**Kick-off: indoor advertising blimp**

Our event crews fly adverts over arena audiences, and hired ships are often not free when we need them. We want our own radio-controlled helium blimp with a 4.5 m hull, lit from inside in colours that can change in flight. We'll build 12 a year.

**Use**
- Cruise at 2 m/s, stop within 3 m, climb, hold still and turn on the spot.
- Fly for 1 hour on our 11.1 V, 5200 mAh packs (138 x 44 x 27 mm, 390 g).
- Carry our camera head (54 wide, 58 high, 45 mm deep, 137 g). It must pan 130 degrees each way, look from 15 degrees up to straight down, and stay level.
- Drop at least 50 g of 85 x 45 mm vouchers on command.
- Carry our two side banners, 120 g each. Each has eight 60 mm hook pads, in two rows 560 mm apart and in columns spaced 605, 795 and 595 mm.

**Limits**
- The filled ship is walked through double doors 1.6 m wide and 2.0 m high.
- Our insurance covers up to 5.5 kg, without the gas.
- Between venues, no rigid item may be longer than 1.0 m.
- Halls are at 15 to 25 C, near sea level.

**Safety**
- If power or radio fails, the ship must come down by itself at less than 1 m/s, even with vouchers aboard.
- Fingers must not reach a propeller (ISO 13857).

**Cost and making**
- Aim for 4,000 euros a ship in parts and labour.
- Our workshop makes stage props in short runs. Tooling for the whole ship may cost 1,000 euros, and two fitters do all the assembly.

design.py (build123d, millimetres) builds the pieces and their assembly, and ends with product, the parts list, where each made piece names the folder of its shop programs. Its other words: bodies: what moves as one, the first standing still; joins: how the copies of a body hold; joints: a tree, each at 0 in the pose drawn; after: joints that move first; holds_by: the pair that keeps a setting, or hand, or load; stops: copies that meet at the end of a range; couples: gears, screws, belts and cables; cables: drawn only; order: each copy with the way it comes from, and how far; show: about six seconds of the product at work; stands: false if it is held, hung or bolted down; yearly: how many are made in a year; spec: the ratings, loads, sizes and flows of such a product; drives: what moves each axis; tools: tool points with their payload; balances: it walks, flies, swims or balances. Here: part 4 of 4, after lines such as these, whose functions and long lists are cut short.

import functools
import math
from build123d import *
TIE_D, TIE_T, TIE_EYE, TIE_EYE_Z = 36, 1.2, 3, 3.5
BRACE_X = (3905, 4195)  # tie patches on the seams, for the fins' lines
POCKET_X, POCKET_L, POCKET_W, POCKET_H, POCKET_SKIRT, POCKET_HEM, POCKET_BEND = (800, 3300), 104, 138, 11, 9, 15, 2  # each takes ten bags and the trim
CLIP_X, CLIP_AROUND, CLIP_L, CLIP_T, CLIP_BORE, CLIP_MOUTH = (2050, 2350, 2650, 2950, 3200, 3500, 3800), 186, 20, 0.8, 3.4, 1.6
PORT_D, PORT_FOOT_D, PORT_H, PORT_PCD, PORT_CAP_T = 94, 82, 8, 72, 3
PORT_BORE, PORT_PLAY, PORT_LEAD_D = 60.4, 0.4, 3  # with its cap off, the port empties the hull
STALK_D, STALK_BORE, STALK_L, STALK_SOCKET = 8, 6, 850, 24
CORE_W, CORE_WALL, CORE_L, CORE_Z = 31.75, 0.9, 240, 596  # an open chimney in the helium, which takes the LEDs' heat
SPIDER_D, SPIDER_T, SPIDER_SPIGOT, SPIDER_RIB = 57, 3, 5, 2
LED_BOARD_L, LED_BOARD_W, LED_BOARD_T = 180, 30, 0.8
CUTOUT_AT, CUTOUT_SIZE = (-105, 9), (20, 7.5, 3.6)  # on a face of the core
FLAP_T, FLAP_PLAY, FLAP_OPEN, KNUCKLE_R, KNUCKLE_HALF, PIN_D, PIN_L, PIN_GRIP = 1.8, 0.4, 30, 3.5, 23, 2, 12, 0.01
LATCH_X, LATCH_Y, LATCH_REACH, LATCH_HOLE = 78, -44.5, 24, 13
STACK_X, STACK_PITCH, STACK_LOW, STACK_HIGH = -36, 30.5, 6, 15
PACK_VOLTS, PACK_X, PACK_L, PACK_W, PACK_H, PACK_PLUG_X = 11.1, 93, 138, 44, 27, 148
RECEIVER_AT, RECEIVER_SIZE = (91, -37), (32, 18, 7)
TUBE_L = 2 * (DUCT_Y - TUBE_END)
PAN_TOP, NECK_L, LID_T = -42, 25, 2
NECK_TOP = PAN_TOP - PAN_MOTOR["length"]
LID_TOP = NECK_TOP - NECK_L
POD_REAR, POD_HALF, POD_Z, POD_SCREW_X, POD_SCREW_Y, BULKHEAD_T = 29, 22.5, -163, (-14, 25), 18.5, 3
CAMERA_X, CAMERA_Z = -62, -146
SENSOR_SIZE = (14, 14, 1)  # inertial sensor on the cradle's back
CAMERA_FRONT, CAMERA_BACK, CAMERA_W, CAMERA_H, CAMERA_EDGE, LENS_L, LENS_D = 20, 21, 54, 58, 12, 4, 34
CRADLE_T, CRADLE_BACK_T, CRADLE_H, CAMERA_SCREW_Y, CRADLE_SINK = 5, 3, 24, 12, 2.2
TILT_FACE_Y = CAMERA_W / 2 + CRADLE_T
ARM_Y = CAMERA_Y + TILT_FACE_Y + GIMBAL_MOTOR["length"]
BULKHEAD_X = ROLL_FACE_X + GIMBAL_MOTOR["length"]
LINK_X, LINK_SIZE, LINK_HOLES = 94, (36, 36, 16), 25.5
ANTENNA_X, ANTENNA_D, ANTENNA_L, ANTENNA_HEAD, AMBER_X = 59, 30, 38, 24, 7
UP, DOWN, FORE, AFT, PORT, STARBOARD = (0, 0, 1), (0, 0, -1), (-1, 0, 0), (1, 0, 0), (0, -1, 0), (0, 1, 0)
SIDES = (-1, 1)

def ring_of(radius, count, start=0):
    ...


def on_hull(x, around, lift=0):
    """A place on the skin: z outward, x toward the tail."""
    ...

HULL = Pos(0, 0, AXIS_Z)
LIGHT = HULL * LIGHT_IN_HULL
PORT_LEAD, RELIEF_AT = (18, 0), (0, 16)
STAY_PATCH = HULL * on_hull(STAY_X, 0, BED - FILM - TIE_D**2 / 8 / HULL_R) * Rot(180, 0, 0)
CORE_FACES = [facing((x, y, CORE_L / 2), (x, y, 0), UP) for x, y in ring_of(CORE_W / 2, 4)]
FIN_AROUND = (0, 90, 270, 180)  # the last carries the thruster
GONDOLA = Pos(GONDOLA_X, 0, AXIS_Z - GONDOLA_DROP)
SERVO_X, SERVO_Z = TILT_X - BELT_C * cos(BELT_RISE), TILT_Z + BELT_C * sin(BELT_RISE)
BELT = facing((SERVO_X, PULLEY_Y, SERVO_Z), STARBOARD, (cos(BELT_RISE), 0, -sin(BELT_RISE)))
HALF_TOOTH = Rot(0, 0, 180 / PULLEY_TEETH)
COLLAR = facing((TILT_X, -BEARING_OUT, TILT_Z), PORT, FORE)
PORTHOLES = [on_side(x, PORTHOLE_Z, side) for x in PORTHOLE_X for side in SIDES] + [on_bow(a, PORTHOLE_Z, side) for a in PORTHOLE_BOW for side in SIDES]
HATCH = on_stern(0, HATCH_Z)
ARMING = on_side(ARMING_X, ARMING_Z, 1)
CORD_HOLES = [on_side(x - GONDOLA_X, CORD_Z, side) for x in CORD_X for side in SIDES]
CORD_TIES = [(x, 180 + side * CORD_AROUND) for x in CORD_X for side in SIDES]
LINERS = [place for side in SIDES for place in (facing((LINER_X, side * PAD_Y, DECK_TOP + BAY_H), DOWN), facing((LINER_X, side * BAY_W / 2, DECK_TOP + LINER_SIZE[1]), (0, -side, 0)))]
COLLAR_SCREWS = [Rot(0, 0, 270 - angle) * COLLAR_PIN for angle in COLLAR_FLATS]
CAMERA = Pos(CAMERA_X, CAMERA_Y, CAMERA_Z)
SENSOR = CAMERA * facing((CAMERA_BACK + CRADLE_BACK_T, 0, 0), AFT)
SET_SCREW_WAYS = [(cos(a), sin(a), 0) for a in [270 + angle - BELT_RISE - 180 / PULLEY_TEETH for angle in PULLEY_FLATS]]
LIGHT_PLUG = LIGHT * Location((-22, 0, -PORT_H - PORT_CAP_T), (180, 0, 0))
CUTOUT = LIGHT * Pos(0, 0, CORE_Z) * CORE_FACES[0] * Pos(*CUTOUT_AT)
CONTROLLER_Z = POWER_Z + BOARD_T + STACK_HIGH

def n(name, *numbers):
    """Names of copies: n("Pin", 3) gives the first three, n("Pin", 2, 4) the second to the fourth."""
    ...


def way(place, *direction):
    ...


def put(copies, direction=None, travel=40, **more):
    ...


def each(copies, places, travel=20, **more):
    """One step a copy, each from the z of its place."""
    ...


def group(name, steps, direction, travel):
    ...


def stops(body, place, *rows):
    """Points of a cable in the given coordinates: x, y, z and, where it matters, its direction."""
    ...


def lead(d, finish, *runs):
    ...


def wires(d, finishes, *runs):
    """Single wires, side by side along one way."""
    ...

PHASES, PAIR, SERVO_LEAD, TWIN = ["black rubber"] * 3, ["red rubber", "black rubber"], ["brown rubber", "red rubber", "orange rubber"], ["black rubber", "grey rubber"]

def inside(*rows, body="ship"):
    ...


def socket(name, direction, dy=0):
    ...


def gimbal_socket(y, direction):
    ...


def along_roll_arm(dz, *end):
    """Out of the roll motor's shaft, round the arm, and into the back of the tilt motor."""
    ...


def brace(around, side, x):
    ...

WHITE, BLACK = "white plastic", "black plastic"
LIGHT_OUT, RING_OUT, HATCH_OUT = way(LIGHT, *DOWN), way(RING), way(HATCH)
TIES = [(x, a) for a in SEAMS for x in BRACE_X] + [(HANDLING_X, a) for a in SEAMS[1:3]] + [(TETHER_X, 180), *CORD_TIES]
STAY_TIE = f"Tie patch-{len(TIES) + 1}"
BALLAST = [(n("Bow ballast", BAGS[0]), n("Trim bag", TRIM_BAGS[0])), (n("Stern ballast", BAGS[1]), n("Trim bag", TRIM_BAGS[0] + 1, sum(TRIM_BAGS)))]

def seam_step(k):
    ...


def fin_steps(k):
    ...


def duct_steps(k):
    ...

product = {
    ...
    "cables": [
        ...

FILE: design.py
        lead(PORT_LEAD_D, WHITE, stops("ship", LIGHT_PLUG, (9, 0, 3.5, AFT)), stops("ship", LIGHT, (8, 0, -21, AFT), (*PORT_LEAD, -PORT_H - PORT_CAP_T, UP), (*PORT_LEAD, 4, UP), (6, 0, 70, UP), (6, 0, CORE_Z - 60, UP))),

        *[wire for x, y in ring_of(CORE_W / 2 + LED_BOARD_T + 1.5, 4)
          for wire in wires(0.7, [WHITE] * 4, stops("ship", LIGHT, (6, 0, CORE_Z - 60, UP), (x + 6 * (x < -1), y + 10 * (x < -1), CORE_Z - 30), (x, y, CORE_Z - 6, UP), (x, y, CORE_Z + (CORE_L - LED_BOARD_L) / 2 + 1, UP)))],
        *wires(1.2, [WHITE] * 2, stops("ship", LIGHT, (6, 0, CORE_Z - 60, UP)), stops("ship", CUTOUT, (-CUTOUT_SIZE[0] / 2 - 12, 0, 2, AFT), (-CUTOUT_SIZE[0] / 2, 0, 2, AFT))),
        *wires(1.6, [*PAIR, "grey rubber"], inside(socket("controller", UP), (-65, 2, 75, UP), (STACK_X - 18, 2, CONTROLLER_Z + 3.4, AFT))),
        *wires(1, SERVO_LEAD, inside((RECEIVER_AT[0] - 16, -40, 61, FORE), (52, -38, 70), (22, -31, 84), (2, -12, 88), (STACK_X + 18, -5, CONTROLLER_Z + 3.4, FORE))),
        *wires(1.2, SERVO_LEAD, inside((SERVO_X - 10.1, 14.3, SERVO_Z - 1, FORE), (1, 12, 44, UP), (11, 7, 54), (12, 7, 76, UP), (-8, 14, 95, FORE), (-46, 23.5, 91, FORE), (-59, 23.5, 78, DOWN), socket("servo", DOWN))),
        *wires(1, SERVO_LEAD, inside((LATCH_X + 6.1, LATCH_Y, 21, AFT), (88.5, -49.5, 21, PORT), (83, -54.5, 21, FORE), (56, -53, 24), (30, -44, 28), (20, -32, 34, STARBOARD), (12, -8, 50), (10, 0, 72, UP), (-2, 0, CONTROLLER_Z + 3.4, FORE), (STACK_X + 18, 0, CONTROLLER_Z + 3.4, FORE))),
        *wires(1.2, [*PAIR, "grey rubber"], inside(socket("camera", UP), (-58, -37, 84, UP), (-42, -32, 94, AFT), (2, -12, 90), (14, -9, 62, DOWN), (6, -5, 34), (0, -1.5, 4, DOWN), (0, -1.5, PAN_TOP, DOWN)),
               inside((0, -1.5, NECK_TOP - 4, DOWN), (0, -1.5, LID_TOP, DOWN), (14, -8, -97, AFT), (50, -12, -98), (LINK_X - 18, -10, -99, AFT), body="carrier")),
        *wires(1, [*PAIR, "grey rubber"], inside((LINK_X - 18, 12, -99, FORE), (40, 12, -98), (-10, 7, -94), gimbal_socket(5.5, FORE), body="carrier")),
        *wires(1.2, TWIN, inside(gimbal_socket(2, AFT), (-12, 2, -92, AFT), (0, 2, -80, UP), (0, 2, NECK_TOP - 4, UP), body="carrier"), inside((0, 2, PAN_TOP - 10, UP), (0, 4.5, PAN_TOP - 1))),
        *wires(1.2, TWIN, inside(gimbal_socket(-5, AFT), (4, -5, -98), (15, -4, -116, DOWN), (13, -4, CAMERA_Z + 8), (2, -3, CAMERA_Z, FORE), (BULKHEAD_X, -3.4, CAMERA_Z, FORE), body="carrier")),
        *wires(1, TWIN, inside(gimbal_socket(-1.5, AFT), (4, -1, -96), (16, 0, -114, DOWN), (13, 0, CAMERA_Z + 10), (2, 0, CAMERA_Z + 1.2, FORE), body="carrier"), along_roll_arm(1.2, (CAMERA_X, ARM_Y - 2, CAMERA_Z + 3.4, PORT))),
        *wires(1, TWIN, inside((LINK_X - 18, 8, -99, FORE), (36, 5, -99), (20, 3, -114, DOWN), (17, 1, CAMERA_Z + 7), (2, 0, CAMERA_Z - 1.2, FORE), body="carrier"), along_roll_arm(-1.2), stops("camera", GONDOLA * CAMERA, (0, CAMERA_W / 2, 0, PORT))),
        lead(0.9, "grey rubber", inside(gimbal_socket(-3, AFT), (4, -3, -97), (14, 2, -114, DOWN), (11, 1, CAMERA_Z + 8), (2, 0, CAMERA_Z, FORE), body="carrier"), along_roll_arm(0),
             stops("camera", GONDOLA * CAMERA, (0, TILT_FACE_Y, 0, PORT), (4, CAMERA_W / 2 + 0.8, 0, AFT), (CAMERA_BACK + CRADLE_BACK_T - 1, CAMERA_W / 2 + 0.8, 0, AFT)),
             stops("camera", GONDOLA * SENSOR, (23, 1.5, 3, FORE), (14, 4, 1.5, FORE), (SENSOR_SIZE[0] / 2, 4, 1, FORE))),
        lead(1.2, "black rubber", inside((LINK_X - 18, 0, -97, FORE), (65, 0, -96.5, FORE), (ANTENNA_X, 0, -102.6, DOWN), body="carrier")),
        *wires(0.8, PAIR, inside((LINK_X - 18, -7, -102, FORE), (32, -6, -101), (19, -4, -114, DOWN), (14, -6, CAMERA_Z + 4), (AMBER_X, 0, POD_Z + 6.4, DOWN), body="carrier")),
        lead(1.5, WHITE, stops("ship", LIGHT, (6, 6, CORE_Z + CORE_L + SPIDER_T)), stops("ship", STAY_PATCH, (0, 0, 7))),  # elastic, 3 N when the hull is full; it unhooks at the port when the hull is limp
        *[brace(a, side, x) for a in FIN_AROUND for side in SIDES for x in BRACE_X],
        *[lead(1.2, WHITE, stops("ship", GONDOLA * hole, (0, 0, -2, UP), (0, 0, 2, UP)), stops("ship", HULL * on_hull(x, around), (0, 0, TIE_EYE_Z, (0, math.copysign(1, 180 - around), 0))))
          for hole, (x, around) in zip(CORD_HOLES, CORD_TIES)],  # taut, and knotted inside the wall
    ],
    # The hull is limp, and is drawn full throughout. Three seams are welded with the gores open on the bench, the fourth on a horn that enters by the open ends,
    #   and the caps on an anvil that enters by the light's hole. It is fitted out full of air; at the venue it is rolled empty through the light port,
    #   the lamp goes in, and it gets its helium
    "order": [
        put("Belly gore-1"), put("Gore-1", PORT, 300), seam_step(1), put("Gore-2", STARBOARD, 300), seam_step(2), *group("crown", [put("Gore-3"), put(STAY_TIE, DOWN, 20)], UP, 300), seam_step(0), seam_step(3),
        put("Nose cap-1", FORE, 60), *group("tail end", [put("Tail cap-1"), put("Fill valve-1", AFT, 30), put("Valve cap-1", AFT, 30)], AFT, 60),
        *group("port", [put("Light port-1"), put(n("Port insert", 3), LIGHT_OUT, 10)], LIGHT_OUT, 30),
        put(n("Banner patch", 8), PORT, 30), put(n("Banner patch", 9, 16), STARBOARD, 30),
        *each(n("Tie patch", len(TIES)), [on_hull(x, a) for x, a in TIES]),
        put(["Bow pocket-1", "Stern pocket-1", *n("Cable clip", len(CLIP_X)), "Hook and loop strip-1"], DOWN, 30),
        *group("gondola", [
            put("Gondola shell-1"),
            *group("hatch frame", [put("Hatch frame-1"), put(n("Hatch insert", 2), HATCH_OUT, 10)], way(HATCH, *DOWN), 20),
            *each(n("Porthole grille", len(PORTHOLES)), PORTHOLES, 10),
            put("Keel plate-1", DOWN, 15), put(n("Buffer rubber", 4), UP, 140), put("Damper plate-1", UP, 130),
            *group("chassis", [
                put("Drop tray-1"), put("Drop flap-1", DOWN, 15), put("Hinge pin-1", PORT, 15), put("Hinge pin-2", STARBOARD, 15),
                put("Port frame-1", PORT, 20), put(n("Tray screw", 2), PORT, 20),
                *group("tilt drive", [put("Starboard frame-1"), put(["Tilt servo-1", "Tilt servo output-1"], STARBOARD, 40), put(n("Tilt servo screw", 4), PORT, 30),
                                      put(n("Tilt servo washer", 4), STARBOARD, 15), put(n("Tilt servo nut", 4), STARBOARD, 15)], STARBOARD, 40), put(n("Tray screw", 3, 4), STARBOARD, 20),
                put(["Bearing outer ring-1", "Bearing inner ring-1"], PORT, 20), put(["Bearing outer ring-2", "Bearing inner ring-2"], STARBOARD, 20),
                put(["Latch servo-1", "Latch servo output-1"], UP, 60), put(n("Latch servo screw", 2), UP, 60),
                put("Servo pulley-1", STARBOARD, 15), put("Servo pulley screw-1", STARBOARD, 15),
                # on the bench, spacer, pulley and collar are slid onto a short arbor in the bearings; the tube later pushes the arbor out ahead of it
                put("Pulley spacer-1", STARBOARD, 15), put("Tube pulley-1", STARBOARD, 20),
                put("Belt-1", in_place="wound"),  # endless, laid round both pulleys
                *group("collar", [put("Stop collar-1"), put("Stop pin-1", FORE, 15)], PORT, 20)], UP, 140),
            put(n("Keel screw", 6), DOWN, 15), put("Latch arm-1", DOWN, 10), put("Latch arm screw-1", DOWN, 10),
            put("Tilt tube-1", PORT, TUBE_L), *each(n("Collar set screw", 2), [COLLAR * place for place in COLLAR_SCREWS], 12),
            *[put(c, way(BELT * HALF_TOOTH, *w), 15) for c, w in zip(n("Pulley set screw", 2), SET_SCREW_WAYS)],
            *group("camera unit", [
                put("Pod-1"), put("Amber lamp-1", UP, 60), put(["Gimbal stator-1", "Gimbal rotor-1"], FORE, 30), put(n("Roll stator screw", 4), AFT, 40),
                put("Roll arm-1", FORE, 20), put(n("Roll rotor screw", 4), FORE, 15),
                *group("camera head", [put("Cradle-1"), put(["Gimbal stator-2", "Gimbal rotor-2"], STARBOARD, 20), put(n("Tilt rotor screw", 4), PORT, 15),
                                       put(["Camera-1", "Camera window-1"], FORE, 50), put(n("Camera screw", 2), AFT, 15), put("Camera sensor-1", AFT, 10)], FORE, 60),
                put(n("Tilt stator screw", 4), STARBOARD, 15),
                *group("carrier", [put("Carrier-1"), put("Gimbal controller-1", UP, 20), put(n("Gimbal controller screw", 4), UP, 20), put("Video link-1", UP, 30), put(n("Video link screw", 4), DOWN, 15),
                                   put("Antenna-1", DOWN, 15), put("Antenna nut-1", UP, 30)], UP, 20),
                put(n("Pod screw", 4), UP, 40),
                *group("stem", [put("Stem-1"), put("Pan stop pin-1", DOWN, 15), put(["Pan stator-1", "Pan rotor-1"], DOWN, 20), put(n("Pan stator screw", 4), UP, 60), put("Neck-1", DOWN, 20), put(n("Pan rotor screw", 4), DOWN, 40),
                                put("Carrier lid-1", DOWN, 15), put(n("Neck screw", 3), DOWN, 15)], UP, 20),
                put(n("Lid screw", 6), UP, 15)], DOWN, 40),
            put(n("Stem screw", 3), UP, 12), *duct_steps(0), *duct_steps(1),
            *group("deck", [put("Deck-1"), put([*n("Motor controller", 3), "Receiver-1", *n("Low standoff", 4)], UP, 15), put(n("Standoff nut", 4), DOWN, 10),
                            put("Power board-1", UP, 20), put(n("High standoff", 4), UP, 20), put("Flight controller-1", UP, 20), put(n("Controller screw", 4), UP, 20)], UP, 80),
            *group("bay", [put("Pack bay-1"), put(n("Bay liner", len(LINERS)), AFT, 110)], UP, 80), put(n("Deck screw", 6), UP, 70), put(n("Duct plug", 2), UP, 70), put(n("Cable bush", 2), HATCH_OUT, 15),
            put("Arming socket-1", way(ARMING, *DOWN), 15), put(n("Arming socket screw", 2), way(ARMING), 15)], DOWN, 60),
        *[step for k in range(4) for step in fin_steps(k)],
        *group("light", [put("Light stalk-1"), put("Spider-1", way(LIGHT), CORE_L + 30),
                         *group("lamp", [put("Light core-1"), *each(n("LED board", 4), [LIGHT * f for f in CORE_FACES], 10), put("Thermal cut-out-1", way(CUTOUT), 10)], way(LIGHT), CORE_L + 30),
                         put("Spider-2", way(LIGHT), 30),
                         *group("cap", [put("Port cap-1"), put("Port seal-1", way(LIGHT), 30), put(["Relief valve-1", "Light plug-1"], LIGHT_OUT, 15)], LIGHT_OUT, 40)], LIGHT_OUT, STALK_L + 20),
        put(n("Port screw", 3), LIGHT_OUT, 15),
        *group("pack", [put("Battery-1"), put("Pull tab-1", UP, 10)], AFT, 190), put("Battery plug-1", path=[[25, 0, 0], [round(45 * v, 2) for v in HATCH_OUT]]),
        *group("hatch", [put("Hatch-1"), put(["Hatch cushion-1", *n("Pack pad", 2)], way(HATCH, *DOWN), 30)], HATCH_OUT, 40), put(n("Thumb screw", 2), HATCH_OUT, 15),
        *[put(row, way(on_hull(x, 180), side, 0, 0), 100) for x, rows in zip(POCKET_X, BALLAST) for row, side in zip(rows, SIDES)], put("Arming plug-1", way(ARMING), 12),
    ],
    "show": [
        {"light": True, "seconds": 0.5},
        {"move": {"thrust tilt": 90, "port propeller": 1440, "starboard propeller": -1440, "camera tilt": -45}, "seconds": 1.4},
        {"move": {"thrust tilt": 0, "port propeller": 2880, "starboard propeller": -2880, "tail thruster": 1440, "camera pan": 90, "camera roll": 20}, "seconds": 1.4},
        {"move": {"drop latch": 90}, "seconds": 0.4},
        {"move": {"drop flap": FLAP_OPEN}, "seconds": 0.4},
        {"move": {"thrust tilt": -90, "port propeller": 4320, "starboard propeller": -4320, "tail thruster": 0, "camera pan": -90, "camera roll": -20, "camera tilt": -90}, "seconds": 1.9},
    ],
    # The mass is an estimate: the 4.85 kg that 4.67 m3 of helium lift. Banners take the place of ballast.
    #   It is trimmed to sink with the tray empty and the light on: the propellers carry the vouchers, so that it still sinks after the drop.
    "spec": {"size": [4530, 1440, 1732], "grams": 4850, "volts": PACK_VOLTS, "run_hours": 1},
}
